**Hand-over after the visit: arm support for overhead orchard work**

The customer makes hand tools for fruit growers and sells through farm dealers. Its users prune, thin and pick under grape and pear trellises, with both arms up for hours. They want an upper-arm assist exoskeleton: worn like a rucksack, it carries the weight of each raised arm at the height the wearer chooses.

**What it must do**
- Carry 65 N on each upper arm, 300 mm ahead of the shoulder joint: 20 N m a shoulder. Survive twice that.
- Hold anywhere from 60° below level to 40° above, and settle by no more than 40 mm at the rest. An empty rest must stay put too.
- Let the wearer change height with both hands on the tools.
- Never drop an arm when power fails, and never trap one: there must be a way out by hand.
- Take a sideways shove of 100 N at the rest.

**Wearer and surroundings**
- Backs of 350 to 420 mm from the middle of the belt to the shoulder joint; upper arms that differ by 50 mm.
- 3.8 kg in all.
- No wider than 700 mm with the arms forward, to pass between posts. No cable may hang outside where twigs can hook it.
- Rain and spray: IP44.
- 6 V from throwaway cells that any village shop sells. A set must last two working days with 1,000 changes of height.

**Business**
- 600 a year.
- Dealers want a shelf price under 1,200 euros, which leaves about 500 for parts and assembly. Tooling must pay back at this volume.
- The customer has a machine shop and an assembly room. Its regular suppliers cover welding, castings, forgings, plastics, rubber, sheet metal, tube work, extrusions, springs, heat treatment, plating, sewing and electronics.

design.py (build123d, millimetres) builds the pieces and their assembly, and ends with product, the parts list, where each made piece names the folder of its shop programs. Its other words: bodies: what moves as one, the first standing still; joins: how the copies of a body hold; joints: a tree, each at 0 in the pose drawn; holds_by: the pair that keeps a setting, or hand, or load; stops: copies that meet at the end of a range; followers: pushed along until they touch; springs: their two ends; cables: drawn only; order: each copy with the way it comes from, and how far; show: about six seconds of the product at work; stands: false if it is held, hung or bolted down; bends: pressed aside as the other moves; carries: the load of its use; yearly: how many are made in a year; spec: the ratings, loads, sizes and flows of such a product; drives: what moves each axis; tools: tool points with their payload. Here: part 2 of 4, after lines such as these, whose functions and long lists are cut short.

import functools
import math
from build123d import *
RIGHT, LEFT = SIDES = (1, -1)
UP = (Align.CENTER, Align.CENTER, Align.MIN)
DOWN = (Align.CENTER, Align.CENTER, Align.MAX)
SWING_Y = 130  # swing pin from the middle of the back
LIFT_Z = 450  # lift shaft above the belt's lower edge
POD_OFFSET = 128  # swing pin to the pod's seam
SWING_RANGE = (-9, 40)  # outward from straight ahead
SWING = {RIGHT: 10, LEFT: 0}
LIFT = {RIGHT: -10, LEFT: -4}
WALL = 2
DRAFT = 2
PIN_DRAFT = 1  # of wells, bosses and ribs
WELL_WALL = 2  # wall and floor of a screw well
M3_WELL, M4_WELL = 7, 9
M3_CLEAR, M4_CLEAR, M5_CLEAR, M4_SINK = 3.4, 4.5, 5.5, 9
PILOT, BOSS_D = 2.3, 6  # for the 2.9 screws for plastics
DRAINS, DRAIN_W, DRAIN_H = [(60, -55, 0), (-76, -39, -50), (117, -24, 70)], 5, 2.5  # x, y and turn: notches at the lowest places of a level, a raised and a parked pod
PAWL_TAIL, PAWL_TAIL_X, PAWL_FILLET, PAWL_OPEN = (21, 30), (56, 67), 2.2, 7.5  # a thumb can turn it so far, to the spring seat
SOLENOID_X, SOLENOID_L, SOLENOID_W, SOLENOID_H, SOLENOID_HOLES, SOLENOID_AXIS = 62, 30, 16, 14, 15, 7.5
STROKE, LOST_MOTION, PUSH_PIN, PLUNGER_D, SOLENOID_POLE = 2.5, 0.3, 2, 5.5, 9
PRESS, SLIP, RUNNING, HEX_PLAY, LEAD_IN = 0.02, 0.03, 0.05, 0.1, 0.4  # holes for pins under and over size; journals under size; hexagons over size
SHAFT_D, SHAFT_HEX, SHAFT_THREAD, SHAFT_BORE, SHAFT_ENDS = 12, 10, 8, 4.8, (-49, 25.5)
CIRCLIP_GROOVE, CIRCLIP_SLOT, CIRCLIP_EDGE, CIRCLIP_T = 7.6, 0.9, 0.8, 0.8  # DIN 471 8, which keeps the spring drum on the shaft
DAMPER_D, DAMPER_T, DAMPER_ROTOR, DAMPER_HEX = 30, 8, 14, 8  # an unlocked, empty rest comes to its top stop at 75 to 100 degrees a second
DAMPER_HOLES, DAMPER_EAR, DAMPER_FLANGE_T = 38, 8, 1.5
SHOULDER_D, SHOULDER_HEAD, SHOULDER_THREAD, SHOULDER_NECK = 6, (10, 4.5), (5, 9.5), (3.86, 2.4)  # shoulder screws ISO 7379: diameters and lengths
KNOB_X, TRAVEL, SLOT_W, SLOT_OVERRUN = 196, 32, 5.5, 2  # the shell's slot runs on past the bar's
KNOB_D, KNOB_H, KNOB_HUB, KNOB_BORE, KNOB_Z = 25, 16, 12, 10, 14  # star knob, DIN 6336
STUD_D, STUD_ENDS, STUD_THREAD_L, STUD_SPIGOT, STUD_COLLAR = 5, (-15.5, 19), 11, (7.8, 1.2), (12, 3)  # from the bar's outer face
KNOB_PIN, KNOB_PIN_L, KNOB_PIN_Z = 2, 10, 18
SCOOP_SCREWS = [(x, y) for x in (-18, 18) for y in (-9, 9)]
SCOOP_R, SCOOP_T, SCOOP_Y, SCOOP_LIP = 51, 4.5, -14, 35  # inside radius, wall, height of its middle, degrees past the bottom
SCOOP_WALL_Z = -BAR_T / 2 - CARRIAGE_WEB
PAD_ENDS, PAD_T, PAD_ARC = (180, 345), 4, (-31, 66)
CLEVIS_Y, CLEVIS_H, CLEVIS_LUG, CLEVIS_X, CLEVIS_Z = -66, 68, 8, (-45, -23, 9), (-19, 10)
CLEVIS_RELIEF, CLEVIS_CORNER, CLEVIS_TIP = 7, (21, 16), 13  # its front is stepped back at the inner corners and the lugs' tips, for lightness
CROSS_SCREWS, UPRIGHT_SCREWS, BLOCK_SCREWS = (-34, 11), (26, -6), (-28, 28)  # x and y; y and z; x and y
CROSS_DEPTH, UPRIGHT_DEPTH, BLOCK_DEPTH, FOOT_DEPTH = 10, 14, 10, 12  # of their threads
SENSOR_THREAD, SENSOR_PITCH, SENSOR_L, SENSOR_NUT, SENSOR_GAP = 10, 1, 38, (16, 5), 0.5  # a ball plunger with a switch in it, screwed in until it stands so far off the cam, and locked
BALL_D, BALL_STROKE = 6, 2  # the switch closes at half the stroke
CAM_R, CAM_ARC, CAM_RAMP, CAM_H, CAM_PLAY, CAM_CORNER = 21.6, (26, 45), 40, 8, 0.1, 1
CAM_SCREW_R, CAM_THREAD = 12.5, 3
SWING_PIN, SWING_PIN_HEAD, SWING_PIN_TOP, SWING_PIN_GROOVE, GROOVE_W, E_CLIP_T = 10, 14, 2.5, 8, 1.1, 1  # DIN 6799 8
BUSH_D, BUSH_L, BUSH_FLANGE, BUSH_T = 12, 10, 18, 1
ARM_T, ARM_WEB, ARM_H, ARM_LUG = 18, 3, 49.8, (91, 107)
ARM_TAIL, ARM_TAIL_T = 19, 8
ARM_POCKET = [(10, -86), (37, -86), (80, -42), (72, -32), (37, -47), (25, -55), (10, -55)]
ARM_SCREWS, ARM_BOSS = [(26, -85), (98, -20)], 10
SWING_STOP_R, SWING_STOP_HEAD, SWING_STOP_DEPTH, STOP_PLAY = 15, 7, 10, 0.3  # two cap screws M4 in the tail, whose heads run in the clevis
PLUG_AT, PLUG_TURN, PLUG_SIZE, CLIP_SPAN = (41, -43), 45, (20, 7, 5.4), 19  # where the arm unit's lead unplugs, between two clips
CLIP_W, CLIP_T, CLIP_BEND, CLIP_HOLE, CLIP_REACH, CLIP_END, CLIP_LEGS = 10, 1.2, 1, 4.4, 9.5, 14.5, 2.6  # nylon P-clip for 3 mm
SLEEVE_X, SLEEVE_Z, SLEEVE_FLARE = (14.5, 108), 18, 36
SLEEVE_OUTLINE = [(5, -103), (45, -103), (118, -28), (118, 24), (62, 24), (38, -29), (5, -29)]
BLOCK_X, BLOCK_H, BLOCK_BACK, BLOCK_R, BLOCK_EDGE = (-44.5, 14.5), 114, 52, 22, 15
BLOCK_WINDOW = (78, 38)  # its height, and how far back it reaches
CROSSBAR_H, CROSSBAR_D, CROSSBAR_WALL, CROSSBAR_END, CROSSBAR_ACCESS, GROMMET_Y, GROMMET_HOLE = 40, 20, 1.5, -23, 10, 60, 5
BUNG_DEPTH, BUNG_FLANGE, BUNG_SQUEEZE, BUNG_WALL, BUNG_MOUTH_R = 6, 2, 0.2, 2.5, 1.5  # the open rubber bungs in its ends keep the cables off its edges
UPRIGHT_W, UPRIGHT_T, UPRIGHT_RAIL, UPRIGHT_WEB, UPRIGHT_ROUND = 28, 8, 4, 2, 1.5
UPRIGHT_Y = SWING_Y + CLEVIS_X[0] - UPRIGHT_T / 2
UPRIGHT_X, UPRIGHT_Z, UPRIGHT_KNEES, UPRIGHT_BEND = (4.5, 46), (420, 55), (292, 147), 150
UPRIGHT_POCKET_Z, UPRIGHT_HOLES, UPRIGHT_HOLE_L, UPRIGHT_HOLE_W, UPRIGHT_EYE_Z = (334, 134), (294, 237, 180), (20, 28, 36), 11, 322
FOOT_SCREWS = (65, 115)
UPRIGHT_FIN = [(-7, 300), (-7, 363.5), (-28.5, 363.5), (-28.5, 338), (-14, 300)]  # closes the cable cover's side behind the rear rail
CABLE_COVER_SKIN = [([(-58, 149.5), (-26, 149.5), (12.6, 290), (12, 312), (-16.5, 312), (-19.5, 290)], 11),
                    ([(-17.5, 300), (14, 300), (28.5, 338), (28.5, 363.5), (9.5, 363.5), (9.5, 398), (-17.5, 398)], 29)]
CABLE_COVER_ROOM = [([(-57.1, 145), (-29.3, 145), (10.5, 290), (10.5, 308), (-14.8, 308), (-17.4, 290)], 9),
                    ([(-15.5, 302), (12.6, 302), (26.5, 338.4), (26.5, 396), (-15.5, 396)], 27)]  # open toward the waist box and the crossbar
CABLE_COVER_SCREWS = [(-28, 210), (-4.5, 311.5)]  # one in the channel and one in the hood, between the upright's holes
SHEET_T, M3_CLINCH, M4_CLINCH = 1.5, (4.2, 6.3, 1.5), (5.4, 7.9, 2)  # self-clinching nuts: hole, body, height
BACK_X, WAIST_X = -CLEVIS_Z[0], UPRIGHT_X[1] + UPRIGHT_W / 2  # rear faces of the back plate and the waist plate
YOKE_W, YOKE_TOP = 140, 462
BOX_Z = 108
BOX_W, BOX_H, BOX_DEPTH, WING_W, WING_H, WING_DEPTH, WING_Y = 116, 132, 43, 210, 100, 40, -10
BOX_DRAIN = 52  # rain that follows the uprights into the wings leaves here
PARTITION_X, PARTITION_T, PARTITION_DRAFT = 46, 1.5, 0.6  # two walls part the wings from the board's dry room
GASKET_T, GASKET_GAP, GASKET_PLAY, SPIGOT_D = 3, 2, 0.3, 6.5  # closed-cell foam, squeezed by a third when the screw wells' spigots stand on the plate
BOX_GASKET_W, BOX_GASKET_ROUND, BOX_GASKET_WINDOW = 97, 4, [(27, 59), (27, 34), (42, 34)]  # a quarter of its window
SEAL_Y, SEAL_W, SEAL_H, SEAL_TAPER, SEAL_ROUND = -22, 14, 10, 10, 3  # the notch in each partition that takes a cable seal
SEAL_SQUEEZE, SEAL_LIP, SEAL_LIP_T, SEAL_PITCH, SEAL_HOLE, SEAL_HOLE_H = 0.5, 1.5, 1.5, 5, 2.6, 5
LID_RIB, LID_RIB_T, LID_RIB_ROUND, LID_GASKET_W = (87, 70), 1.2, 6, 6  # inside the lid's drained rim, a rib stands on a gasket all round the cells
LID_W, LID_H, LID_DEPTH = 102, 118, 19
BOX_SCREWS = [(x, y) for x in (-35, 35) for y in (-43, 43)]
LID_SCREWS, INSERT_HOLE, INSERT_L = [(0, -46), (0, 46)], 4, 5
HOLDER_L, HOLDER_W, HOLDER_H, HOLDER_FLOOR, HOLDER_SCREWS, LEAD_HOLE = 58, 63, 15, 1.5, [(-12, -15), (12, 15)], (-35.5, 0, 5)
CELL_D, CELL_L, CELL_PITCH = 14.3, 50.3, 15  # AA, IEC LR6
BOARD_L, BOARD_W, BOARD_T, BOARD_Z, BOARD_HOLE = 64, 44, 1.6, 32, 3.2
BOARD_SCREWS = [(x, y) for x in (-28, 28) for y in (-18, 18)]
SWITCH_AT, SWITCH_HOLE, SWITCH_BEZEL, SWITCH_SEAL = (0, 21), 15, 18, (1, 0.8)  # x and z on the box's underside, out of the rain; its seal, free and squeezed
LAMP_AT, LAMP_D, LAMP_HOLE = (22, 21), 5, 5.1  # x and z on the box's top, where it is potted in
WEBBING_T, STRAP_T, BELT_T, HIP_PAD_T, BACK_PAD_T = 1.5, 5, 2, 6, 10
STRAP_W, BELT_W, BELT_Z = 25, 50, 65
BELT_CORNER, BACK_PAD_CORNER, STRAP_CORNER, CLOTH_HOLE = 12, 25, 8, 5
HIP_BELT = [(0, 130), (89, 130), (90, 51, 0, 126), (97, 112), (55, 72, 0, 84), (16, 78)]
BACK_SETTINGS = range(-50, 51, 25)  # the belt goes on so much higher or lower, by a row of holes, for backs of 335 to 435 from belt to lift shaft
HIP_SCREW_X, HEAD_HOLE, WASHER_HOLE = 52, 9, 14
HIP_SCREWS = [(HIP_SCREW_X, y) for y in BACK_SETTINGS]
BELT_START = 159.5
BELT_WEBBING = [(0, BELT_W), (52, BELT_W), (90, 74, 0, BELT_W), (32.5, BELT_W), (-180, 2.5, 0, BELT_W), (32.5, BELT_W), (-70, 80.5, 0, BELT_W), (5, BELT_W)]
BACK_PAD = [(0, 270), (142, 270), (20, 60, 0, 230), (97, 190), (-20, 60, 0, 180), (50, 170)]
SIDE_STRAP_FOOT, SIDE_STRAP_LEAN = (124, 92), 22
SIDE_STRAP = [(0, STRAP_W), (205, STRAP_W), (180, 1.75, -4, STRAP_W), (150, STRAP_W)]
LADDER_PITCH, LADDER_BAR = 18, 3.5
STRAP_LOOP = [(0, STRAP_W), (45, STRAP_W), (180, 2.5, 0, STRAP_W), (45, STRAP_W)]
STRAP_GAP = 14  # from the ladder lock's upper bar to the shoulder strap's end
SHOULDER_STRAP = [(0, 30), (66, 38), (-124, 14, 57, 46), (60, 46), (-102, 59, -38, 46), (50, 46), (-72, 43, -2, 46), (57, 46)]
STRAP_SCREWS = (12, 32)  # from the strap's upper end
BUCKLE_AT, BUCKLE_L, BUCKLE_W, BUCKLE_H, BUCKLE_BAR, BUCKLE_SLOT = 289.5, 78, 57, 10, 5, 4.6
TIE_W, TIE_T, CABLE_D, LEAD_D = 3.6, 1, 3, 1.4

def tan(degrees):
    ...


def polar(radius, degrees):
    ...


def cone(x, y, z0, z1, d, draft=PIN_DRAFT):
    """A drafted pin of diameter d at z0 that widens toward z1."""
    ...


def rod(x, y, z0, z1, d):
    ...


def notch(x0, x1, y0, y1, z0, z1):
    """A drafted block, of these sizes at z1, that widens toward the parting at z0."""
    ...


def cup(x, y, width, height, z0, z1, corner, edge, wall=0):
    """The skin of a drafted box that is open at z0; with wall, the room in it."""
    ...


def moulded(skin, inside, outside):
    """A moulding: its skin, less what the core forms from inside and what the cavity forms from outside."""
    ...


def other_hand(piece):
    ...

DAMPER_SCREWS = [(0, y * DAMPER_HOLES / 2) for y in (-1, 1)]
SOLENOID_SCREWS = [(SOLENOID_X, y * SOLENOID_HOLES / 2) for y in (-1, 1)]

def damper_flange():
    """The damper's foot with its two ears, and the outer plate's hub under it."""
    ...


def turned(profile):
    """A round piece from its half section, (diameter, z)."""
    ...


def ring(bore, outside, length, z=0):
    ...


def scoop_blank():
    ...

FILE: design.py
def make_right_scoop():
    with BuildPart() as scoop:
        add(scoop_blank())
        with Locations(*[Location((KNOB_X + x, y, SCOOP_WALL_Z - SCOOP_T), (180, 0, 0)) for x, y in SCOOP_SCREWS]):
            CounterSinkHole(M4_CLEAR / 2, M4_SINK / 2, depth=SCOOP_T + 1, counter_sink_angle=90)
    return scoop.part


def make_left_scoop():
    return other_hand(make_right_scoop())


SCOOP_PAD = [(0, PAD_ENDS[1] - PAD_ENDS[0]), (PAD_ARC[1] - PAD_ARC[0], SCOOP_R - PAD_T, 0, PAD_ENDS[1] - PAD_ENDS[0])]


def make_scoop_pad():
    return band(SCOOP_PAD, PAD_T)


# ---------------------------------------------------------------- Shoulder


def arm_outline():
    low, high = CLEVIS_Y - ARM_H / 2, CLEVIS_Y + ARM_H / 2
    x0, x1 = ARM_LUG
    with BuildSketch() as outline:
        Polygon((-ARM_T / 2, low), (42, low), (x1, -25), (x1, 13), (x0, 13), (x0, -17), (36, high), (-ARM_T / 2, high), align=None)
        fillet([v for v in outline.vertices() if v.X > 0 and v.Y < 0], 6)
        fillet(outline.vertices().group_by(Axis.Y)[-1], 2)
    return outline.sketch


ARM_CLIPS = [Vector(PLUG_AT) + Vector(way * CLIP_SPAN, -way * CLIP_REACH).rotate(Axis.Z, PLUG_TURN) for way in (-1, 1)]  # their screws


def arm_pocket():
    with BuildSketch() as pocket:
        Polygon(*ARM_POCKET, align=None)
        with Locations(ARM_SCREWS[0], ARM_CLIPS[1]):
            Circle(ARM_BOSS / 2, mode=Mode.SUBTRACT)
        fillet(pocket.vertices(), 3.5)
    return pocket.sketch


SWING_STOPS = [Location((-SWING_STOP_R, CLEVIS_Y + way * ARM_H / 2, 0), (-90 * way, 0, 0)) for way in (-1, 1)]


def make_swing_arm():
    """Alike for both sides: a barrel on the swing pin, a ribbed plate, and a lug with a hexagon for the lift shaft."""
    with BuildPart() as arm:
        extrude(arm_outline(), amount=ARM_T / 2, both=True)
        with Locations((-ARM_TAIL / 2, CLEVIS_Y)):  # the tail carries the stop screws and the cam
            Box(ARM_TAIL, ARM_H, ARM_TAIL_T)
        for way in (1, -1):
            extrude(Pos(0, 0, way * ARM_WEB / 2) * arm_pocket(), amount=ARM_T, dir=(0, 0, way), mode=Mode.SUBTRACT)
        with Locations(*ARM_SCREWS, *ARM_CLIPS):
            Hole(2)
        with Locations(Location((0, CLEVIS_Y, 0), (90, 0, 0))):
            Cylinder(BUSH_D / 2, ARM_H, mode=Mode.SUBTRACT)
        with Locations(*SWING_STOPS):
            Cylinder(2, SWING_STOP_DEPTH, align=DOWN, mode=Mode.SUBTRACT)
        with Locations((-CAM_SCREW_R, CLEVIS_Y)):
            Hole(M3_CLEAR / 2)
        with BuildSketch(Plane.YZ.offset(ARM_LUG[0])):
            RegularPolygon((SHAFT_HEX + HEX_PLAY) / 2, 6, major_radius=False, rotation=30)
        extrude(amount=ARM_LUG[1] - ARM_LUG[0], mode=Mode.SUBTRACT)
    return arm.part


def cam_outline():
    """About the swing pin, x toward the tail's end and y to the rear: a ramp, and a dwell on which the ball stays pressed in."""
    shoulder, foot = ARM_T / 2 + CAM_PLAY, ARM_TAIL_T / 2
    with BuildSketch() as outline:
        with BuildLine():
            dwell = CenterArc((0, 0), CAM_R, CAM_ARC[0], CAM_ARC[1] - CAM_ARC[0])
            crest, end = dwell @ 0, dwell @ 1
            Polyline(end, (shoulder, end.Y), (shoulder, foot), (crest.X - (crest.Y - foot) * tan(CAM_RAMP - CAM_ARC[0]), foot), crest)
        make_face()
        fillet([v for v in outline.vertices() if v.Y > foot + 0.01], CAM_CORNER)
    return outline.sketch


def make_swing_cam():
    """It lies on the tail's rear face, against the barrel, and is screwed on from the front."""
    with BuildPart() as cam:
        extrude(cam_outline(), amount=CAM_H / 2, both=True)
        with Locations(Location((CAM_SCREW_R, 0, 0), (90, 0, 0))):
            Hole(CAM_THREAD / 2, 2 * CAM_R)
    return cam.part


def clevis_outline():
    x0, web, x1 = CLEVIS_X
    with BuildSketch() as outline:
        with Locations(((x0 + x1) / 2, 0)):
            RectangleRounded(x1 - x0, CLEVIS_H, 1)
        with Locations((web + 25, 0)):
            RectangleRounded(50, CLEVIS_H - 2 * CLEVIS_LUG, 5.5, mode=Mode.SUBTRACT)
    return outline.sketch


def clevis_land():
    """What stands at full depth, against the back plate."""
    x0, _, x1 = CLEVIS_X
    with BuildSketch() as land:
        add(clevis_outline())
        with Locations(*[(x0, way * CLEVIS_H / 2) for way in (1, -1)]):
            RectangleRounded(2 * CLEVIS_CORNER[0], 2 * CLEVIS_CORNER[1], 5.5, mode=Mode.SUBTRACT)
        with Locations((x1, 0)):
            Rectangle(2 * CLEVIS_TIP, 2 * CLEVIS_H, mode=Mode.SUBTRACT)
    return land.sketch


def swing_slot():
    """In the clevis's middle plane; its ends are the swing's stops."""
    spare = math.degrees(STOP_PLAY / SWING_STOP_R)
    with BuildSketch() as slot:
        SlotArc(CenterArc((0, 0), SWING_STOP_R, 180 + SWING_RANGE[0] + spare, SWING_RANGE[1] - SWING_RANGE[0] - 2 * spare, mode=Mode.PRIVATE), SWING_STOP_HEAD + 2 * STOP_PLAY)
    return Plane.XZ * slot.sketch


def make_clevis():
    """Alike for both sides, turned over; its origin is on the swing pin at half height."""
    front, rear = CLEVIS_Z
    with BuildPart() as clevis:
        extrude(Pos(0, 0, rear) * clevis_outline(), amount=rear - front - CLEVIS_RELIEF, dir=(0, 0, -1))
        extrude(Pos(0, 0, front) * clevis_land(), amount=CLEVIS_RELIEF, dir=(0, 0, 1))
        with Locations(Rot(90, 0, 0)):
            Cylinder(SWING_PIN / 2, CLEVIS_H, mode=Mode.SUBTRACT)
        extrude(swing_slot(), amount=CLEVIS_H, both=True, mode=Mode.SUBTRACT)
        for way in (1, -1):
            add([rod(CROSS_SCREWS[0], way * CROSS_SCREWS[1], *ends, 5) for ends in ((front, front + CROSS_DEPTH), (rear, rear - CROSS_DEPTH))], mode=Mode.SUBTRACT)
            add(rod(BLOCK_SCREWS[0], way * BLOCK_SCREWS[1], rear - BLOCK_DEPTH, rear, 4), mode=Mode.SUBTRACT)
            with Locations(Location((CLEVIS_X[0], way * UPRIGHT_SCREWS[0], UPRIGHT_SCREWS[1]), (0, 90, 0))):
                Cylinder(2.5, UPRIGHT_DEPTH, align=UP, mode=Mode.SUBTRACT)
        with Locations(Location((CLEVIS_X[0], 0, 0), (0, 90, 0))):
            Cylinder(SENSOR_THREAD / 2, CLEVIS_X[1] - CLEVIS_X[0], align=UP, mode=Mode.SUBTRACT)
    return clevis.part


SWING_PIN_D, SWING_PIN_GRIP, CENTRE_DEPTH = SWING_PIN - 0.04, CLEVIS_H + 0.2, 2
SWING_PIN_END = SWING_PIN_GRIP + E_CLIP_T + 3


def make_swing_pin():
    groove = SWING_PIN_GRIP + GROOVE_W
    return turned([(0, SWING_PIN_TOP), (SWING_PIN_HEAD - 1, SWING_PIN_TOP), (SWING_PIN_HEAD, SWING_PIN_TOP - 0.5), (SWING_PIN_HEAD, 0), (SWING_PIN_D, 0), (SWING_PIN_D, -SWING_PIN_GRIP), (SWING_PIN_GROOVE, -SWING_PIN_GRIP),
                   (SWING_PIN_GROOVE, -groove), (SWING_PIN_D, -groove), (SWING_PIN_D, 1 - SWING_PIN_END), (SWING_PIN_D - 2, -SWING_PIN_END), (2 * CENTRE_DEPTH * tan(30), -SWING_PIN_END), (0, CENTRE_DEPTH - SWING_PIN_END)])


def sleeve_body(wall):
    """The swing arm's cover, longer than it is cut: flat behind, and flared into a drum that fills the block's window."""
    with BuildPart() as body:
        with BuildSketch(Plane.XY.offset(-ARM_T / 2)) as outline:
            Polygon(*SLEEVE_OUTLINE, align=None)
            fillet([v for v in outline.vertices() if SLEEVE_X[0] < v.X < SLEEVE_X[1]], 18)
            if wall:
                offset(amount=-wall, kind=Kind.INTERSECTION)
        extrude(amount=50, taper=DRAFT)
        with BuildSketch(Plane.XZ) as plan:
            Circle(SLEEVE_FLARE - wall)
            Polygon((0, -40), (130, -40), (130, SLEEVE_Z - wall), (0, SLEEVE_Z - wall), align=None)
            fillet([v for v in plan.vertices() if v.X > 0 and v.Y > 0 and v.X < 100], 8 + wall)
        extrude(amount=150, both=True, mode=Mode.INTERSECT)
        back = [e for e in body.edges() if min(v.Z for v in e.vertices()) > 5 and abs((e @ 0).X - (e @ 1).X) > 0.5]
        fillet(back, 6 - wall)
    return body.part


@functools.cache
def arm_cover_forms():
    with BuildPart() as skin:
        add(sleeve_body(0))
        add(notch(SLEEVE_X[0] + 2, SLEEVE_X[1] - 2, -120, 40, -ARM_T / 2 - 1, 45), mode=Mode.INTERSECT)
    with BuildPart() as inside:
        add(sleeve_body(WALL))
        add([cone(x, y, ARM_T / 2, 40, M4_WELL + 2 * WELL_WALL) for x, y in ARM_SCREWS], mode=Mode.SUBTRACT)
    with BuildPart() as outside:
        add([cone(x, y, ARM_T / 2 + WELL_WALL, 42, M4_WELL) for x, y in ARM_SCREWS])
        add([rod(x, y, ARM_T / 2, ARM_T / 2 + WELL_WALL, M4_CLEAR) for x, y in ARM_SCREWS])
    return skin.part, inside.part, outside.part


def make_right_arm_cover():
    return moulded(*arm_cover_forms())


def make_left_arm_cover():
    return other_hand(make_right_arm_cover())


@functools.cache
def block_cover_forms():
    (x0, x1), (front, rear) = BLOCK_X, CLEVIS_Z
    sizes = ((x0 + x1) / 2, 0, x1 - x0, BLOCK_H, front, BLOCK_BACK, BLOCK_R, BLOCK_EDGE)
    wells = [(BLOCK_SCREWS[0], way * BLOCK_SCREWS[1]) for way in (1, -1)]
    with BuildPart() as inside:
        add(cup(*sizes, WALL))
        add(notch(x1 - 6, x1 + 3, -BLOCK_WINDOW[0] / 2, BLOCK_WINDOW[0] / 2, front, BLOCK_WINDOW[1]))
        add(notch(x0 - 3, x0 + 6, -CLEVIS_H / 2 - 0.5, CLEVIS_H / 2 + 0.5, front, rear + 0.5))
        add(notch(x0 - 3, x0 + 6, -CROSSBAR_H / 2 - 0.5, CROSSBAR_H / 2 + 0.5, front, rear + CROSSBAR_D + 0.5))
        add([cone(x, y, rear, BLOCK_BACK, M4_WELL + 2 * WELL_WALL) for x, y in wells], mode=Mode.SUBTRACT)
    with BuildPart() as outside:
        add([cone(x, y, rear + WELL_WALL, BLOCK_BACK + 1, M4_WELL) for x, y in wells])
        add([rod(x, y, rear, rear + WELL_WALL, M4_CLEAR) for x, y in wells])
    return cup(*sizes), inside.part, outside.part


def make_block_cover():
    return moulded(*block_cover_forms())


# ---------------------------------------------------------------- Frame

SHOULDER_Z = LIFT_Z + CLEVIS_Y  # height of the clevises and the crossbar
CROSSBAR_HALF = SWING_Y + CROSSBAR_END
CROSS_HOLES = [(side * (SWING_Y + CROSS_SCREWS[0]), way * CROSS_SCREWS[1]) for side in SIDES for way in (1, -1)]


def spine(top, bottom):
    """The uprights' middle line between two heights, (forward, up)."""
    (x0, x1), (z0, z1) = UPRIGHT_X, UPRIGHT_KNEES
    with BuildLine() as line:
        FilletPolyline((x0, UPRIGHT_Z[0]), (x0, z0), (x1, z1), (x1, UPRIGHT_Z[1]), radius=UPRIGHT_BEND)
    return Wire(line.edges()).trim(*sorted(on_spine(Wire(line.edges()), z) for z in (top, bottom))) if top < UPRIGHT_Z[0] else Wire(line.edges())


def on_spine(line, z):
    return line.param_at_point(line.intersect(Axis((0, z, 0), (1, 0, 0))).vertices()[0])


def spine_place(z):
    """A frame on the middle line at that height, with x along it, upward."""
    line = spine(*UPRIGHT_Z)
    at = on_spine(line, z)
    way = line % at * math.copysign(1, (line % at).Y)
    return Location(line @ at, (0, 0, math.degrees(math.atan2(way.Y, way.X))))


def upright_outline():
    with BuildSketch() as outline:
        make_face(spine(*UPRIGHT_Z).offset_2d(UPRIGHT_W / 2).edges())
        with Locations((0, sum(UPRIGHT_Z) / 2)):
            Rectangle(200, UPRIGHT_Z[0] - UPRIGHT_Z[1], mode=Mode.INTERSECT)
        fillet([v for v in outline.vertices() if min(abs(v.Y - z) for z in UPRIGHT_Z) < 0.01], 5)
    return outline.sketch


def upright_pocket():
    with BuildSketch() as pocket:
        make_face(spine(*UPRIGHT_POCKET_Z).offset_2d(UPRIGHT_W / 2 - UPRIGHT_RAIL).edges())
    return pocket.sketch


def upright_holes():
    with BuildSketch() as holes:
        for z, length in zip(UPRIGHT_HOLES, UPRIGHT_HOLE_L):
            with Locations(spine_place(z)):
                SlotOverall(length, UPRIGHT_HOLE_W)
    return holes.sketch


UPRIGHT_BOLTS = [(-UPRIGHT_SCREWS[1], SHOULDER_Z + way * UPRIGHT_SCREWS[0]) for way in (1, -1)]
UPRIGHT_EYE = (UPRIGHT_X[0], UPRIGHT_EYE_Z)
SENSOR_HOLE = (0, SHOULDER_Z, SENSOR_THREAD + 0.5)


def make_upright():
    """Two rounded rails and a thin web with oblong holes; x forward, y up."""
    with BuildPart() as upright:
        extrude(upright_outline(), amount=UPRIGHT_T / 2, both=True)
        fillet(upright.edges().group_by(Axis.Z)[0] + upright.edges().group_by(Axis.Z)[-1], UPRIGHT_ROUND)
        for way in (1, -1):
            extrude(Pos(0, 0, way * UPRIGHT_WEB / 2) * upright_pocket(), amount=UPRIGHT_T, dir=(0, 0, way), mode=Mode.SUBTRACT)
        with BuildSketch():
            Polygon(*UPRIGHT_FIN, align=None)
        extrude(amount=UPRIGHT_WEB / 2, both=True)
        extrude(upright_holes(), amount=UPRIGHT_T, both=True, mode=Mode.SUBTRACT)
        with Locations(*UPRIGHT_BOLTS, UPRIGHT_EYE):
            Hole(M5_CLEAR / 2)
        with Locations(SENSOR_HOLE[:2]):
            Hole(SENSOR_HOLE[2] / 2)
        with Locations(*[(-x, y) for x, y in CABLE_COVER_SCREWS]):
            Hole(M3_CLEAR / 2)
        with Locations(*[Location((WAIST_X, z, 0), (0, -90, 0)) for z in FOOT_SCREWS]):
            Cylinder(2, FOOT_DEPTH, align=UP, mode=Mode.SUBTRACT)
    return upright.part


def cable_cover_body(steps):
    with BuildPart() as body:
        for outline, depth in steps:
            with BuildSketch():
                Polygon(*outline, align=None)
            extrude(amount=depth, taper=DRAFT)
    return body.part


@functools.cache
def cable_cover_forms():
    """It stands on the upright's inner face at z = 0; its two bosses reach down to the web."""
    web = (UPRIGHT_WEB - UPRIGHT_T) / 2
    bosses = [cone(x, y, web, depth - WALL / 2, BOSS_D) for (x, y), (_, depth) in zip(CABLE_COVER_SCREWS, CABLE_COVER_SKIN)]
    with BuildPart() as skin:
        add(cable_cover_body(CABLE_COVER_SKIN))
        add(bosses)
    with BuildPart() as inside:
        add(cable_cover_body(CABLE_COVER_ROOM))
        add(bosses, mode=Mode.SUBTRACT)
        add([rod(x, y, web - 1, 6, PILOT) for x, y in CABLE_COVER_SCREWS])
    return skin.part, inside.part, None


def make_right_cable_cover():
    return moulded(*cable_cover_forms())


def make_left_cable_cover():
    return other_hand(make_right_cable_cover())


def make_crossbar():
    """Box tube; x across the back, y up, z to the rear. The solenoid cables run in it."""
    with BuildPart() as tube:
        Box(2 * CROSSBAR_HALF, CROSSBAR_H, CROSSBAR_D)
        fillet(tube.edges().filter_by(Axis.X), CROSSBAR_WALL)
        Box(2 * CROSSBAR_HALF, CROSSBAR_H - 2 * CROSSBAR_WALL, CROSSBAR_D - 2 * CROSSBAR_WALL, mode=Mode.SUBTRACT)
        with Locations(*[(x, y, CROSSBAR_D / 2) for x, y in CROSS_HOLES]):
            CounterBoreHole(M5_CLEAR / 2, CROSSBAR_ACCESS / 2, CROSSBAR_D / 2)  # the screws bear on the front wall only
        with Locations(*[Location((side * GROMMET_Y, 0, 0), (90, 0, 0)) for side in SIDES]):
            Cylinder(GROMMET_HOLE / 2, CROSSBAR_H, align=UP, mode=Mode.SUBTRACT)
    return tube.part


def make_crossbar_bung():
    """Its flange stands on the tube's end at z = 0; the cable passes freely through its wide, rounded mouth."""
    width, height = [size - 2 * (CROSSBAR_WALL - BUNG_SQUEEZE) for size in (CROSSBAR_D, CROSSBAR_H)]
    with BuildPart() as bung:
        with BuildSketch():
            RectangleRounded(width, height, 1)
        extrude(amount=-BUNG_DEPTH, taper=PIN_DRAFT)
        chamfer(bung.edges().group_by(Axis.Z)[0], LEAD_IN)
        with BuildSketch():
            RectangleRounded(CROSSBAR_D, CROSSBAR_H, CROSSBAR_WALL)
        extrude(amount=BUNG_FLANGE, taper=DRAFT)
        with BuildSketch():
            RectangleRounded(width - 2 * BUNG_WALL, height - 2 * BUNG_WALL, BUNG_WALL)
        extrude(amount=BUNG_DEPTH, both=True, taper=-PIN_DRAFT, mode=Mode.SUBTRACT)
        fillet(bung.faces().sort_by(Axis.Z)[-1].inner_wires()[0].edges(), BUNG_MOUTH_R)
    return bung.part


def strap_holes():
    """Where the shoulder straps' screws meet the back plate, about the crossbar's middle."""
    ends = [(shoulder_strap_place(RIGHT) * band_stations(SHOULDER_STRAP, STRAP_T)[-1][-1][0] * Pos(-s, 0, 0)).position for s in STRAP_SCREWS]
    return [(side * round(-p.Y, 1), round(p.Z - SHOULDER_Z, 1)) for side in SIDES for p in ends]


def back_plate_outline():
    with BuildSketch() as outline:
        RectangleRounded(2 * (SWING_Y + BLOCK_X[1]), BLOCK_H, BLOCK_R)
        RectangleRounded(YOKE_W, YOKE_TOP - SHOULDER_Z, 12, align=(Align.CENTER, Align.MIN))
        fillet([v for v in outline.vertices() if abs(abs(v.X) - YOKE_W / 2) < 0.01 and abs(v.Y - BLOCK_H / 2) < 0.01], 6)
        with Locations((-42, -13), (42, -13)):
            RectangleRounded(72, 64, 10, mode=Mode.SUBTRACT)
        with Locations((0, 47)):
            RectangleRounded(44, 36, 10, mode=Mode.SUBTRACT)
        for places, d in [(CROSS_HOLES, M5_CLEAR), (strap_holes(), M4_CLINCH[0])]:
            with Locations(*places):
                Circle(d / 2, mode=Mode.SUBTRACT)
    return outline.sketch


def make_back_plate():
    with BuildPart() as plate:
        extrude(back_plate_outline(), amount=-SHEET_T)
    return plate.part


FOOT_HOLES = [(side * UPRIGHT_Y, z - BOX_Z) for side in SIDES for z in FOOT_SCREWS]
BELT_HOLES = [(side * (HIP_SCREW_X + 1), BELT_Z + y - BOX_Z) for side in SIDES for y in BACK_SETTINGS[::2]]  # at every setting, two of a side's three nuts lie behind holes of the belt
BELT_SCREWS = [(x, y) for x, y in BELT_HOLES if y != BELT_Z - BOX_Z]


def waist_plate_outline():
    with BuildSketch() as outline:
        RectangleRounded(BOX_W, BOX_H, 16)
        with Locations((0, WING_Y)):
            RectangleRounded(WING_W, WING_H, 16)
        with Locations((0, BELT_Z - BOX_Z)):
            RectangleRounded(2 * (HIP_SCREW_X + 12), 2 * (BACK_SETTINGS[-1] + 10), 12)
        with Locations((0, BELT_Z - BOX_Z + BACK_SETTINGS[0] + 9)):
            SlotOverall(80, 20, mode=Mode.SUBTRACT)
        for places, d in [(FOOT_HOLES, M4_CLEAR), (BELT_HOLES, M4_CLINCH[0]), (BOX_SCREWS, M3_CLINCH[0])]:
            with Locations(*places):
                Circle(d / 2, mode=Mode.SUBTRACT)
    return outline.sketch


def make_waist_plate():
    with BuildPart() as plate:
        extrude(waist_plate_outline(), amount=-SHEET_T)
    return plate.part


# ---------------------------------------------------------------- Waist box


def on_box_wall(way, x, z):
    """A frame on the box's drafted top, or on its underside for way = -1, with z out of it."""
    return Location((x, way * (BOX_H / 2 - z * tan(DRAFT)), z), (way * (DRAFT - 90), 0, 0))


BOX_HOLES = [(on_box_wall(-1, *SWITCH_AT), SWITCH_HOLE), (on_box_wall(1, *LAMP_AT), LAMP_HOLE)]


def seal_outline(grow):
    """The notch for a cable seal, or that much more round it; y runs up from the gasket."""
    foot, top = SEAL_W / 2 + grow, SEAL_H + grow
    with BuildSketch() as outline:
        Polygon((-foot, 0), (foot, 0), (foot - top * tan(SEAL_TAPER), top), (top * tan(SEAL_TAPER) - foot, top), align=None)
        fillet(outline.vertices().group_by(Axis.Y)[-1], SEAL_ROUND + grow)
    return outline.sketch

SEAL_PLANES = [Plane((side * PARTITION_X, SEAL_Y, GASKET_GAP), x_dir=(0, 1, 0), z_dir=(1, 0, 0)) for side in SIDES]


def make_cable_seal():
    """A plug with two lips that slides into a partition's notch and stands on the gasket; each of its holes squeezes a cable's jacket."""
    wall = PARTITION_T / 2 + SEAL_H * tan(PARTITION_DRAFT)
    with BuildPart() as seal:
        extrude(seal_outline(SEAL_SQUEEZE), amount=wall)
        extrude(Pos(0, 0, wall) * seal_outline(SEAL_LIP), amount=SEAL_LIP_T)
        mirror(about=Plane.XY)
        with Locations(*[(way * SEAL_PITCH / 2, SEAL_HOLE_H) for way in (-1, 1)]):
            Hole(SEAL_HOLE / 2)
    return seal.part


def partition(side):
    with BuildPart() as wall:
        with BuildSketch(Plane.XY.offset(GASKET_GAP)):
            with Locations((side * PARTITION_X, 0)):
                Rectangle(PARTITION_T, BOX_H)
        extrude(amount=BOX_DEPTH, taper=-PARTITION_DRAFT)
    return wall.part


@functools.cache
def waist_box_forms():
    bodies = [(0, 0, BOX_W, BOX_H, 0, BOX_DEPTH, 16, 5), (0, WING_Y, WING_W, WING_H, 0, WING_DEPTH, 16, 9)]
    top = WING_Y + WING_H / 2
    with BuildPart() as skin:
        add([cup(*sizes) for sizes in bodies])
    with BuildPart() as inside:
        add([cup(*sizes, WALL) for sizes in bodies])
        add([notch(side * (UPRIGHT_Y - UPRIGHT_T / 2 - CABLE_D - 1.5), side * (UPRIGHT_Y + UPRIGHT_T / 2 + 0.5), top - 7, top + 3, 0, UPRIGHT_W + 3) for side in SIDES])
        add([notch(side * BOX_DRAIN - DRAIN_W / 2, side * BOX_DRAIN + DRAIN_W / 2, -BOX_H / 2 - 1, -BOX_H / 2 + 10, 0, DRAIN_H) for side in SIDES])
        add(notch(-BOX_GASKET_W / 2 - GASKET_PLAY, BOX_GASKET_W / 2 + GASKET_PLAY, -BOX_H / 2 - 1, BOX_H / 2 + 1, 0, GASKET_GAP))  # the rim stands on the gasket here
        add([partition(side) for side in SIDES], mode=Mode.SUBTRACT)
        for plane in SEAL_PLANES:
            extrude(plane * seal_outline(0), amount=PARTITION_T, both=True)
        add([cone(x, y, GASKET_GAP, BOX_DEPTH, M3_WELL + 2 * WELL_WALL) for x, y in BOX_SCREWS], mode=Mode.SUBTRACT)
        add([cone(x, y, 0, GASKET_GAP, SPIGOT_D) for x, y in BOX_SCREWS], mode=Mode.SUBTRACT)
        add([cone(x, y, BOARD_Z, BOX_DEPTH, BOSS_D) for x, y in BOARD_SCREWS], mode=Mode.SUBTRACT)
        add([rod(x, y, BOARD_Z, BOX_DEPTH - 2, PILOT) for x, y in BOARD_SCREWS])
        add([cone(x, y, BOX_DEPTH - 8.5, BOX_DEPTH, BOSS_D) for x, y in HOLDER_SCREWS], mode=Mode.SUBTRACT)
        add([cone(x, y, BOX_DEPTH - 8.5, BOX_DEPTH, 2 * INSERT_HOLE) for x, y in LID_SCREWS], mode=Mode.SUBTRACT)
    with BuildPart() as outside:
        add([cone(x, y, GASKET_GAP + WELL_WALL, BOX_DEPTH + 1, M3_WELL) for x, y in BOX_SCREWS])
        add([rod(x, y, 0, GASKET_GAP + WELL_WALL, M3_CLEAR) for x, y in BOX_SCREWS])
        add([rod(x, y, BOX_DEPTH - 8.5, BOX_DEPTH + 1, PILOT) for x, y in HOLDER_SCREWS])
        add([rod(x, y, BOX_DEPTH - 7, BOX_DEPTH + 1, INSERT_HOLE) for x, y in LID_SCREWS])
        add(rod(*LEAD_HOLE[:2], BOX_DEPTH - WALL, BOX_DEPTH + 1, LEAD_HOLE[2]))
    return skin.part, inside.part, outside.part


def make_waist_box():
    with BuildPart() as box:
        add(moulded(*waist_box_forms()))
        for place, d in BOX_HOLES:
            with Locations(place):
                Cylinder(d / 2, 4 * WALL, mode=Mode.SUBTRACT)
    return box.part


def all_round(quarter):
    """The corners of an outline that is symmetric both ways, from those of its upper right quarter, top first."""
    half = [*quarter, *[(x, -y) for x, y in quarter[::-1]]]
    return [*half, *[(-x, -y) for x, y in half]][::-1]


def gasket(edge, window, holes=()):
    """Edge and window are each corners and their radius; a hole is (x, y, d)."""
    with BuildPart() as sheet:
        for (corners, radius), mode in ((edge, Mode.ADD), (window, Mode.SUBTRACT)):
            with BuildSketch() as outline:
                Polygon(*corners, align=None)
                fillet(outline.vertices(), radius)
            extrude(amount=GASKET_T, mode=mode)
        for x, y, d in holes:
            with Locations((x, y)):
                Hole(d / 2)
    return sheet.part


BOX_GASKET = [(all_round([(BOX_GASKET_W / 2, BOX_H / 2)]), BOX_GASKET_ROUND), (all_round(BOX_GASKET_WINDOW), BOX_GASKET_ROUND), [(x, y, SPIGOT_D + 2 * GASKET_PLAY) for x, y in BOX_SCREWS]]
LID_GASKET = [(all_round([(LID_RIB[0] / 2 + grow, LID_RIB[1] / 2 + grow)]), LID_RIB_ROUND + grow) for grow in (LID_GASKET_W / 2, -LID_GASKET_W / 2)]


def make_box_gasket():
    return gasket(*BOX_GASKET)


def make_lid_gasket():
    return gasket(*LID_GASKET)


def lid_rib():
    with BuildPart() as rib:
        for way, mode in ((1, Mode.ADD), (-1, Mode.SUBTRACT)):
            with BuildSketch(Plane.XY.offset(GASKET_GAP)):
                RectangleRounded(LID_RIB[0] + way * LID_RIB_T, LID_RIB[1] + way * LID_RIB_T, LID_RIB_ROUND + way * LID_RIB_T / 2)
            extrude(amount=LID_DEPTH, taper=-way * PARTITION_DRAFT, mode=mode)
    return rib.part


@functools.cache
def battery_lid_forms():
    sizes = (0, 0, LID_W, LID_H, 0, LID_DEPTH, 12, 8)
    with BuildPart() as inside:
        add(cup(*sizes, WALL))
        add(notch(-DRAIN_W / 2, DRAIN_W / 2, -LID_H / 2 - 1, -LID_H / 2 + 4, 0, GASKET_GAP))
        add(lid_rib(), mode=Mode.SUBTRACT)
        add([cone(x, y, 0, LID_DEPTH, M3_WELL + 2 * WELL_WALL) for x, y in LID_SCREWS], mode=Mode.SUBTRACT)
    with BuildPart() as outside:
        add([cone(x, y, WELL_WALL, LID_DEPTH + 1, M3_WELL) for x, y in LID_SCREWS])
        add([rod(x, y, 0, WELL_WALL, M3_CLEAR) for x, y in LID_SCREWS])
    return cup(*sizes), inside.part, outside.part


def make_battery_lid():
    return moulded(*battery_lid_forms())


def make_control_board():
    with BuildPart() as board:
        with BuildSketch():
            Rectangle(BOARD_L, BOARD_W)
            with Locations(*BOARD_SCREWS):
                Circle(BOARD_HOLE / 2, mode=Mode.SUBTRACT)
        extrude(amount=BOARD_T)
    return board.part


# ---------------------------------------------------------------- Harness


def band_stations(legs, thickness):
    """For each leg of a band its cross lines: (place of the line's middle, distance along the flat, width, slant)."""
    place, run, width, stations = Location(), 0, legs[0][1], []
    slants = [leg[2] if len(leg) == 4 else 0 for leg in legs] + [0]
    for k, leg in enumerate(legs[1:], 1):
        if len(leg) == 2:
            lines = [(place, run, width, slants[k - 1]), (place * Pos(leg[0], 0, 0), run + leg[0], leg[1], slants[k + 1])]
        else:
            angle, radius, slant, end = leg
            rise = math.copysign(radius + thickness / 2, angle)
            arc, steps = rise * math.radians(angle), 4 + abs(angle) // 15
            lines = [(place * Rot(0, 0, -slant) * Pos(0, f * arc * tan(slant), rise) * Rot(0, -f * angle, 0) * Pos(0, 0, -rise) * Rot(0, 0, slant),
                      run + f * arc * math.hypot(1, tan(slant)), width + f * (end - width), slant) for f in [i / steps for i in range(steps + 1)]]
        stations.append(lines)
        place, run, width, _ = lines[-1]
    return stations


def band(legs, thickness, corner=0, holes=()):
    """Cloth or foam that is cut flat and laid round the wearer. It starts at the origin along x, about its mid plane."""
    stations = band_stations(legs, thickness)
    with BuildPart() as strip:
        for lines in stations:
            sections = [[(place * Pos(y * width / 2 * tan(slant), y * width / 2, z * thickness / 2)).position for y, z in ((-1, -1), (1, -1), (1, 1), (-1, 1))] for place, _, width, slant in lines]
            if len(lines) == 2:
                extrude(Face(Wire.make_polygon(sections[0][:2] + sections[1][1::-1])), amount=thickness, dir=lines[0][0].z_axis.direction)
            else:
                loft([Face(Wire.make_polygon(corners)) for corners in sections])
        for place, _, width, _ in (stations[0][0], stations[-1][-1]) if corner else ():
            fillet([strip.edges().sort_by(lambda e: (e @ 0.5 - (place * Pos(0, y * width / 2, 0)).position).length)[0] for y in (1, -1)], corner)
        for place, d in holes:
            with Locations(place):
                Cylinder(d / 2, 2 * thickness, mode=Mode.SUBTRACT)
    return strip.part


def handed(legs, side):
    return [(*leg[:2], side * leg[2], leg[3]) if len(leg) == 4 else leg for leg in legs]


HEAD_HOLES = [(x - 1, y) for x in (BOX_SCREWS[-1][0], UPRIGHT_Y) for y in BACK_SETTINGS]  # for what stands out of the waist plate
HIP_HOLES = [*[(x, y, CLOTH_HOLE) for x, y in HIP_SCREWS], *[(x, y, HEAD_HOLE) for x, y in HEAD_HOLES]]
HIP_PAD = [(leg[0], leg[1] - 4) if len(leg) == 2 else (leg[0], leg[1] - HIP_PAD_T, 0, leg[3] - 4) for leg in HIP_BELT]


def make_hip_belt():
    return band(HIP_BELT, BELT_T, BELT_CORNER, [(Pos(x, y), d) for x, y, d in HIP_HOLES])


def make_hip_pad():
    return band(HIP_PAD, HIP_PAD_T, BELT_CORNER, [(Pos(x, y), WASHER_HOLE) for x, y in HIP_SCREWS])


def make_belt_webbing():
    return band(BELT_WEBBING, WEBBING_T)


def make_back_pad():
    return band(BACK_PAD, BACK_PAD_T, BACK_PAD_CORNER)


def make_strap_loop():
    return band(STRAP_LOOP, WEBBING_T)


def make_right_side_strap():
    return band(SIDE_STRAP, WEBBING_T)


def make_left_side_strap():
    return band(handed(SIDE_STRAP, LEFT), WEBBING_T)


def shoulder_strap(side):
    legs = handed(SHOULDER_STRAP, side)
    return band(legs, STRAP_T, STRAP_CORNER, [(band_stations(legs, STRAP_T)[-1][-1][0] * Pos(-s, 0, 0), CLOTH_HOLE) for s in STRAP_SCREWS])


def make_right_shoulder_strap():
    return shoulder_strap(RIGHT)


def make_left_shoulder_strap():
    return shoulder_strap(LEFT)


# ---------------------------------------------------------------- Bought parts

HEADS = {"ISO7380": {4: (7.6, 2.2, 2.5), 5: (9.5, 2.75, 3)}, "ISO4762": {4: (SWING_STOP_HEAD, 4, 3), 5: (8.5, 5, 4)}, "ISO10642": {4: (9, 2.5, 2.5)}, "ISO7045": {3: (5.6, 2.4, 0)}, "TAPPING": {2.9: (5.5, 2.4, 0)}}  # across, high, key


@functools.cache
def screw(kind, d, length):
    head, high, key = HEADS[kind][d]
    top = 0 if kind == "ISO10642" else high
    crown = {"ISO10642": [(head, 0), (d, -high)], "ISO4762": [(head - 1, high), (head, high - 0.5), (head, 0), (d, 0)]}.get(kind)
    crown = crown or [(head * 0.5, high), (head * 0.8, high * 0.7), (head, high * (0.15 if key else 0.45)), (head, 0), (d, 0)]
    point = (0.6, 2.3) if kind == "TAPPING" else (d - 0.8, 0.4)
    with BuildPart() as bolt:
        add(turned([(0, top), *crown, (d, point[1] - length), (point[0], -length), (0, -length)]))
        with BuildSketch(Plane.XY.offset(top)):
            if key:
                RegularPolygon(key / 2, 6, major_radius=False)
            else:
                Rectangle(d * 0.9, 0.7)
                Rectangle(0.7, d * 0.9)
        extrude(amount=-high * 0.6, mode=Mode.SUBTRACT)
    return bolt.part


def hexagon(flats, bore, length, z=0):
    with BuildPart() as body:
        with BuildSketch(Plane.XY.offset(z)):
            RegularPolygon(flats / 2, 6, major_radius=False)
            if bore:
                Circle(bore / 2, mode=Mode.SUBTRACT)
        extrude(amount=length)
    return body.part


def lock_nut(d, flats, height):
    with BuildPart() as nut:
        add(hexagon(flats, d, height * 0.75))
        add(turned([(d, 0), (flats - 0.5, 0), (flats - 0.5, height - 0.6), (flats - 1.6, height), (d, height)]))
    return nut.part


def dowel(d, length):
    return turned([(0, 0), (d * 0.8, 0), (d, d / 10), (d, length - d / 10), (d * 0.8, length), (0, length)])


def clinch_nut(d, shank, body, height):
    return turned([(d, -0.9), (shank, -0.9), (shank, 0), (body, 0), (body, height), (d, height)])


def open_clip(groove, outside, mouth, thickness):
    with BuildPart() as clip:
        add(ring(groove, outside, thickness))
        Box(outside, mouth, 3 * thickness, align=(Align.MIN, Align.CENTER, Align.CENTER), mode=Mode.SUBTRACT)
    return clip.part


def make_circlip():
    """It thins toward its two lugs, which have holes for the pliers."""
    inner, back, lug, lug_w, gap, hole = CIRCLIP_GROOVE / 2, 1.5, 3.2, 2.4, 1.8, 1.2
    with BuildPart() as clip:
        with BuildSketch():
            with Locations((0, 0.2 * back)):
                Circle(inner + 0.8 * back)
            Rectangle(gap + 2 * lug_w, inner + lug, align=(Align.CENTER, Align.MAX))
            Circle(inner + lug, mode=Mode.INTERSECT)
            Circle(inner, mode=Mode.SUBTRACT)
            Rectangle(gap, inner + 2 * lug, align=(Align.CENTER, Align.MAX), mode=Mode.SUBTRACT)
            with Locations(*[(way * (gap + lug_w) / 2, -inner - lug / 2) for way in (-1, 1)]):
                Circle(hole / 2, mode=Mode.SUBTRACT)
        extrude(amount=CIRCLIP_T)
    return clip.part


def flanged_bush(shaft, outside, length, flange):
    bore = shaft + 0.04
    return turned([(bore, BUSH_T), (flange, BUSH_T), (flange, 0), (outside, 0), (outside, BUSH_T + 0.8 - length), (outside - 0.6, BUSH_T - length), (bore, BUSH_T - length)])


def shoulder_screw(length):
    """Its shoulder ends at z = 0, and its thread points down."""
    (head, high), (d, reach), (neck, neck_l) = SHOULDER_HEAD, SHOULDER_THREAD, SHOULDER_NECK
    with BuildPart() as bolt:
        add(turned([(0, length + high), (head - 0.8, length + high), (head, length + high - 0.4), (head, length), (SHOULDER_D, length), (SHOULDER_D, 0.2), (SHOULDER_D - 0.4, 0),
                    (neck, 0), (neck, -neck_l), (d, -neck_l), (d, 0.5 - reach), (d - 1, -reach), (0, -reach)]))
        with BuildSketch(Plane.XY.offset(length + high)):
            RegularPolygon(1.5, 6, major_radius=False)
        extrude(amount=-2.4, mode=Mode.SUBTRACT)
    return bolt.part


def make_damper_case():
    with BuildPart() as case:
        Cylinder(DAMPER_D / 2, DAMPER_T, align=UP)
        extrude(damper_flange(), amount=DAMPER_FLANGE_T, dir=(0, 0, 1))
        Hole(DAMPER_ROTOR / 2 + 0.1)
        with Locations(*DAMPER_SCREWS):
            Hole(1.6)
    return case.part


def make_damper_rotor():
    with BuildPart() as rotor:
        add(ring(SHAFT_BORE, DAMPER_ROTOR, DAMPER_T - 0.4, 0.2))
        add(hexagon(DAMPER_HEX + HEX_PLAY, 0, DAMPER_T), mode=Mode.SUBTRACT)
    return rotor.part


CLIP_AXIS = CLIP_T + CABLE_D / 2


def make_cable_clip():
    """Its screw stands at the origin, and the cable runs along x."""
    loop, bend, upper = (CABLE_D + CLIP_T) / 2, CLIP_BEND + CLIP_T / 2, CLIP_LEGS - CLIP_T / 2
    fall = math.degrees(math.asin((CLIP_AXIS - upper - bend) / (loop + bend)))
    knee, end = polar(loop + bend, fall).X - CLIP_REACH, CLIP_END - CLIP_REACH
    with BuildPart() as clip:
        with BuildLine(Plane.YZ) as path:
            Line((end, CLIP_T / 2), (-CLIP_REACH, CLIP_T / 2))
            CenterArc((-CLIP_REACH, CLIP_AXIS), loop, -90, -270 - fall)
            CenterArc((knee, upper + bend), bend, 180 - fall, 90 + fall)
            Line((knee, upper), (end, upper))
        with BuildSketch(Plane((0, end, CLIP_T / 2), x_dir=(1, 0, 0), z_dir=(0, -1, 0))):
            Rectangle(CLIP_W, CLIP_T)
        sweep(path=path.line)
        Hole(CLIP_HOLE / 2)
        fillet(clip.edges().filter_by(Axis.Z).group_by(Axis.Y)[-1], 0.4 * CLIP_W)
    return clip.part


def make_solenoid_frame():
    """Push solenoid; it pushes along y, and z = 0 is its axis."""
    with BuildPart() as frame:
        with Locations((0, 0, -SOLENOID_AXIS)):
            Box(SOLENOID_W, SOLENOID_L, SOLENOID_H, align=UP)
        with Locations((0, 0, 0.5)):
            Box(SOLENOID_W, SOLENOID_L - 4, 9, mode=Mode.SUBTRACT)
        with Locations(Rot(-90, 0, 0)):
            Cylinder(6, SOLENOID_L - 4)  # coil
            Cylinder(PUSH_PIN / 2 + 0.05, SOLENOID_L, mode=Mode.SUBTRACT)
            with Locations((0, 0, SOLENOID_POLE)):
                Cylinder(PLUNGER_D / 2 + 0.05, SOLENOID_L, align=DOWN, mode=Mode.SUBTRACT)
        add([rod(0, y, -SOLENOID_AXIS, 3 - SOLENOID_AXIS, 3) for _, y in SOLENOID_SCREWS], mode=Mode.SUBTRACT)
    return frame.part


def make_solenoid_plunger():
    front, face, tip = SOLENOID_L / 2, SOLENOID_POLE - STROKE, PAWL_TAIL[0]
    with BuildPart() as plunger:
        with Locations(Rot(-90, 0, 0)):
            add(turned([(0, -tip), (PLUNGER_D, -tip), (PLUNGER_D, face), (PUSH_PIN, face), (PUSH_PIN, front), (4, front), (4, front + 0.6), (PUSH_PIN, front + 0.6), (PUSH_PIN, tip - 0.7), (0.4, tip), (0, tip)]))
    return plunger.part


def make_star_knob():
    with BuildPart() as knob:
        with BuildSketch(Plane.XY.offset(KNOB_H / 2)) as star:
            Circle(KNOB_D / 2)
            with PolarLocations(KNOB_D * 0.56, 7):
                Circle(KNOB_D * 0.15, mode=Mode.SUBTRACT)
            fillet(star.vertices(), KNOB_D * 0.06)
        extrude(amount=KNOB_H / 2)
        with Locations((0, 0, KNOB_H - KNOB_D * 0.9)):
            Sphere(KNOB_D * 0.9, mode=Mode.INTERSECT)
        Cylinder(KNOB_HUB / 2, KNOB_H / 2, align=UP)
        Cylinder(STUD_D / 2, KNOB_BORE, align=UP, mode=Mode.SUBTRACT)
        with Locations(Location((0, 0, KNOB_PIN_Z - KNOB_Z), (90, 0, 0))):
            Hole(KNOB_PIN / 2)
    return knob.part


BALL_SUNK = BALL_D / 2 - BALL_STROKE  # the free ball's middle, behind the switch's face


def make_swing_switch():
    """Its face is z = 0, and its barrel runs toward +z; a lip keeps the ball in, and the far end has a slot for setting it."""
    lip, bore, floor = 2 * math.sqrt(BALL_D**2 / 4 - BALL_SUNK**2), BALL_D + 0.1, BALL_D
    with BuildPart() as switch:
        add(turned([(0, floor), (bore, floor), (bore, BALL_SUNK / 2), (lip, 0), (SENSOR_THREAD - 1.6, 0), (SENSOR_THREAD, 0.8), (SENSOR_THREAD, SENSOR_L - 0.5), (SENSOR_THREAD - 1, SENSOR_L), (0, SENSOR_L)]))
        with Locations(*[(way * SENSOR_THREAD / 2, 0, SENSOR_L) for way in (-1, 1)]):
            Box(SENSOR_THREAD / 2, 1.6, 3, mode=Mode.SUBTRACT)
    return switch.part


def make_switch_ball():
    with BuildPart() as ball:
        Sphere(BALL_D / 2)
    return ball.part


def grommet(bore, hole, wall, lip):
    return turned([(bore, lip), (hole + 3, lip), (hole + 4, 0), (hole, 0), (hole, -wall), (hole + 4, -wall), (hole + 1, -wall - lip), (bore, -wall - lip)])


def make_cable_tie():
    """Round an upright's rear rail and the two cables on its inner face, which is -z."""
    y0, y1, z0, z1 = UPRIGHT_HOLE_W / 2, UPRIGHT_W / 2, -UPRIGHT_T / 2 - CABLE_D - 0.2, UPRIGHT_T / 2
    with BuildPart() as tie:
        with BuildSketch(Plane.YZ):
            with Locations(((y0 + y1) / 2, (z0 + z1) / 2)):
                RectangleRounded(y1 - y0 + 2 * TIE_T, z1 - z0 + 2 * TIE_T, 1 + TIE_T)
                RectangleRounded(y1 - y0, z1 - z0, 1, mode=Mode.SUBTRACT)
        extrude(amount=TIE_W / 2, both=True)
        with Locations((0, (y0 + y1) / 2, z0 - 0.2)):
            Box(TIE_W + 2, 5, 4, align=DOWN)
    return tie.part


def make_ladder_lock():
    inner = STRAP_W / 2 + 1.3
    with BuildPart() as lock:
        with BuildSketch(Plane.XZ.offset(inner)):
            with Locations((LADDER_PITCH / 2 - 3, 0)):
                SlotOverall(LADDER_PITCH + 16, 7)
        extrude(amount=3)
        mirror(about=Plane.XZ)
        with Locations(*[Location((x, 0, 0), (90, 0, 0)) for x in (0, LADDER_PITCH)]):
            Cylinder(LADDER_BAR / 2, 2 * inner + 2)
        with Locations((LADDER_PITCH / 2, 0, 0)):  # the bar that bites the strap
            Box(3, 2 * inner + 2, 3)
    return lock.part


def buckle_half(start):
    """What both halves have: a body from start to the strap's slot, two rails and the bar."""
    bar = (BUCKLE_L - BUCKLE_BAR) / 2
    with BuildPart() as half:
        with BuildSketch():
            with Locations(((start + BUCKLE_L / 2) / 2, 0)):
                RectangleRounded(BUCKLE_L / 2 - start, BUCKLE_W, 3)
            with Locations((BUCKLE_L / 2, 0)):
                Rectangle(2 * (BUCKLE_BAR + BUCKLE_SLOT), BELT_W + 1, mode=Mode.SUBTRACT)
        extrude(amount=BUCKLE_H / 2, both=True)
        with Locations(Location((bar, 0, 0), (90, 0, 0))):
            Cylinder(BUCKLE_BAR / 2, BELT_W + 3)
    return half.part


def buckle_prongs(play):
    with BuildPart() as prongs:
        with BuildSketch():
            Polygon(*[(x, y) for x, y in [(-14, 18), (-14, 23.5), (-3, 23.5), (-3, 28), (8, 27), (24, 14), (24, 10), (8, 18)]], align=None)
            mirror(about=Plane.XZ)
            with Locations((3, 0)):
                Rectangle(34, 7)
            if play:
                offset(amount=play, kind=Kind.INTERSECTION)
        extrude(amount=3 + play, both=True)
    return prongs.part


def make_buckle_socket():
    with BuildPart() as socket:
        add(buckle_half(-12))
        add(buckle_prongs(0.2), mode=Mode.SUBTRACT)
        with Locations((7, 0, 0)):
            Box(38, 47, 6.4, mode=Mode.SUBTRACT)
        with Locations((8, BUCKLE_W / 2 + 5), (8, -BUCKLE_W / 2 - 5)):  # bays for the fingers
            Cylinder(12, BUCKLE_H, mode=Mode.SUBTRACT)
    return socket.part


def make_buckle_plug():
    with BuildPart() as plug:
        add(mirror(buckle_half(12.1), Plane.YZ, mode=Mode.PRIVATE))
        add(buckle_prongs(0))
    return plug.part


CELL_ROWS = [((k - 1.5) * CELL_PITCH, (-1) ** k) for k in range(4)]  # place, and the way its plus end points


def make_cell_holder():
    with BuildPart() as tray:
        Box(HOLDER_L, HOLDER_W, HOLDER_H, align=UP)
        fillet(tray.edges().filter_by(Axis.Z), 1)
        with Locations((0, 0, HOLDER_FLOOR)):
            Box(HOLDER_L - 3, 4 * CELL_PITCH - 0.6, HOLDER_H, align=UP, mode=Mode.SUBTRACT)
        with Locations((0, 0, HOLDER_H)):  # room for fingers
            Box(HOLDER_L / 2, HOLDER_W, 10, mode=Mode.SUBTRACT)
        with Locations(*HOLDER_SCREWS):
            Hole(1.6)
    return tray.part


def make_cell_contact():
    room = (HOLDER_L - 3 - CELL_L) / 2
    return turned([(0, 0), (9, 0), (9, 0.4), (4, room + 0.3), (3.2, room + 0.3), (8, 0.4), (0, 0.4)])


def make_cell():
    return turned([(0, 0), (CELL_D - 0.8, 0), (CELL_D, 0.5), (CELL_D, CELL_L - 1.7), (CELL_D - 0.8, CELL_L - 1.2), (5.1, CELL_L - 1.2), (5.1, CELL_L), (0, CELL_L)])


def make_switch_body():
    panel = WALL + SWITCH_SEAL[1]
    with BuildPart() as body:
        add(turned([(0, 1.8), (SWITCH_BEZEL - 1.5, 1.8), (SWITCH_BEZEL, 0.9), (SWITCH_BEZEL, 0), (SWITCH_HOLE - 0.3, 0), (SWITCH_HOLE - 0.3, -12), (0, -12)]))
        with BuildSketch(Plane.XZ):  # sprung wings
            Polygon((6, -1.6), (7.5, -1.6), (7.5, -panel), (8.3, -panel - 0.4), (7, -11), (6, -11), align=None)
            mirror(about=Plane.YZ)
        extrude(amount=1, both=True)
        Sphere(6.3, mode=Mode.SUBTRACT)
        with Locations((0, -3.5, -12), (0, 3.5, -12)):
            Box(4.8, 0.8, 7, align=DOWN)
    return body.part


def make_switch_rocker():
    with BuildPart() as rocker:
        Sphere(6.1)
        with Locations(Rot(10, 0, 0) * Pos(0, 0, 2.5)):
            Box(20, 20, 10, align=UP, mode=Mode.SUBTRACT)
    return rocker.part


def make_lamp():
    with BuildPart() as lamp:
        add(rod(0, 0, 0, 1, 5.8))
        add(rod(0, 0, 1, 8.6, LAMP_D))
        fillet(lamp.edges().sort_by(Axis.Z)[-1], 2.4)
        with Locations((-1.25, 0), (1.25, 0)):
            Box(0.5, 0.5, 4, align=DOWN)
    return lamp.part


def make_arm_plug():
    length, width, height = PLUG_SIZE
    with BuildPart() as plug:
        Box(length - 8, width, height, align=UP)
        with Locations((0, 0, height / 2)):
            Box(length, width - 1, height - 1)
    return plug.part


def board_socket(length, width, height, mated):
    with BuildPart() as socket:
        Box(length, width, height, align=UP)
        Box(length - 1.1, width - 1.2, mated, align=UP)  # its plug
    return socket.part


# ---------------------------------------------------------------- Places

HIP_Y = 1 + HIP_BELT[1][0] + HIP_BELT[2][1] + BELT_T  # outer face of the belt at the wearer's side


def hip_place(side):
    """Start of a half of the belt, at the middle of the back."""
    return Plane((WAIST_X + SHEET_T + BELT_T / 2, -side, BELT_Z), x_dir=(0, -side, 0), z_dir=(1, 0, 0)).location


def belt_place(side):
    return Plane((BELT_START, -side * (HIP_Y + WEBBING_T / 2), BELT_Z), x_dir=(1, 0, 0), z_dir=(0, side, 0)).location


def side_strap_place(side):
    lean = polar(1, SIDE_STRAP_LEAN)
    return Plane((SIDE_STRAP_FOOT[0], -side * (HIP_Y + WEBBING_T / 2), SIDE_STRAP_FOOT[1]), x_dir=(lean.Y, 0, lean.X), z_dir=(0, -side, 0)).location


def ladder_place(side):
    """The ladder lock's lower bar."""
    return side_strap_place(side) * Pos(SIDE_STRAP[1][0], 0, (WEBBING_T + LADDER_BAR) / 2)


def shoulder_strap_place(side):
    return ladder_place(side) * Pos(LADDER_PITCH + STRAP_GAP, 0, 0)


def strap_loop_place(side):
    rise = STRAP_LOOP[2][1]
    return ladder_place(side) * Pos(LADDER_PITCH + rise - LADDER_BAR / 2 + STRAP_LOOP[1][0], 0, -rise - WEBBING_T / 2) * Rot(0, 0, 180)


def rear_view(x, z):
    """A frame on the middle of the back: x to the wearer's right, y up, z to the rear."""
    return Plane((x, 0, z), x_dir=(0, -1, 0), z_dir=(-1, 0, 0)).location


def clevis_place(side):
    return rear_view(0, SHOULDER_Z) * Pos(side * SWING_Y, 0, 0) * Rot(0, 0, 90 - 90 * side)


def swing_place(side):
    """On the swing pin at the lift shaft's height, turning with the swing arm: x outboard, y up."""
    return Pos(0, -side * SWING_Y, LIFT_Z) * Rot(0, 0, -side * (90 + SWING[side])) * Rot(90, 0, 0)


def shaft_place(side):
    """On the lift shaft in the pod's seam, not lifting: x forward, y up, z to the wearer's right."""
    return swing_place(side) * Pos(POD_OFFSET, 0, 0) * Rot(0, 90 * side, 0)


def link_place(side):
    return shaft_place(side) * Rot(0, 0, LIFT[side])
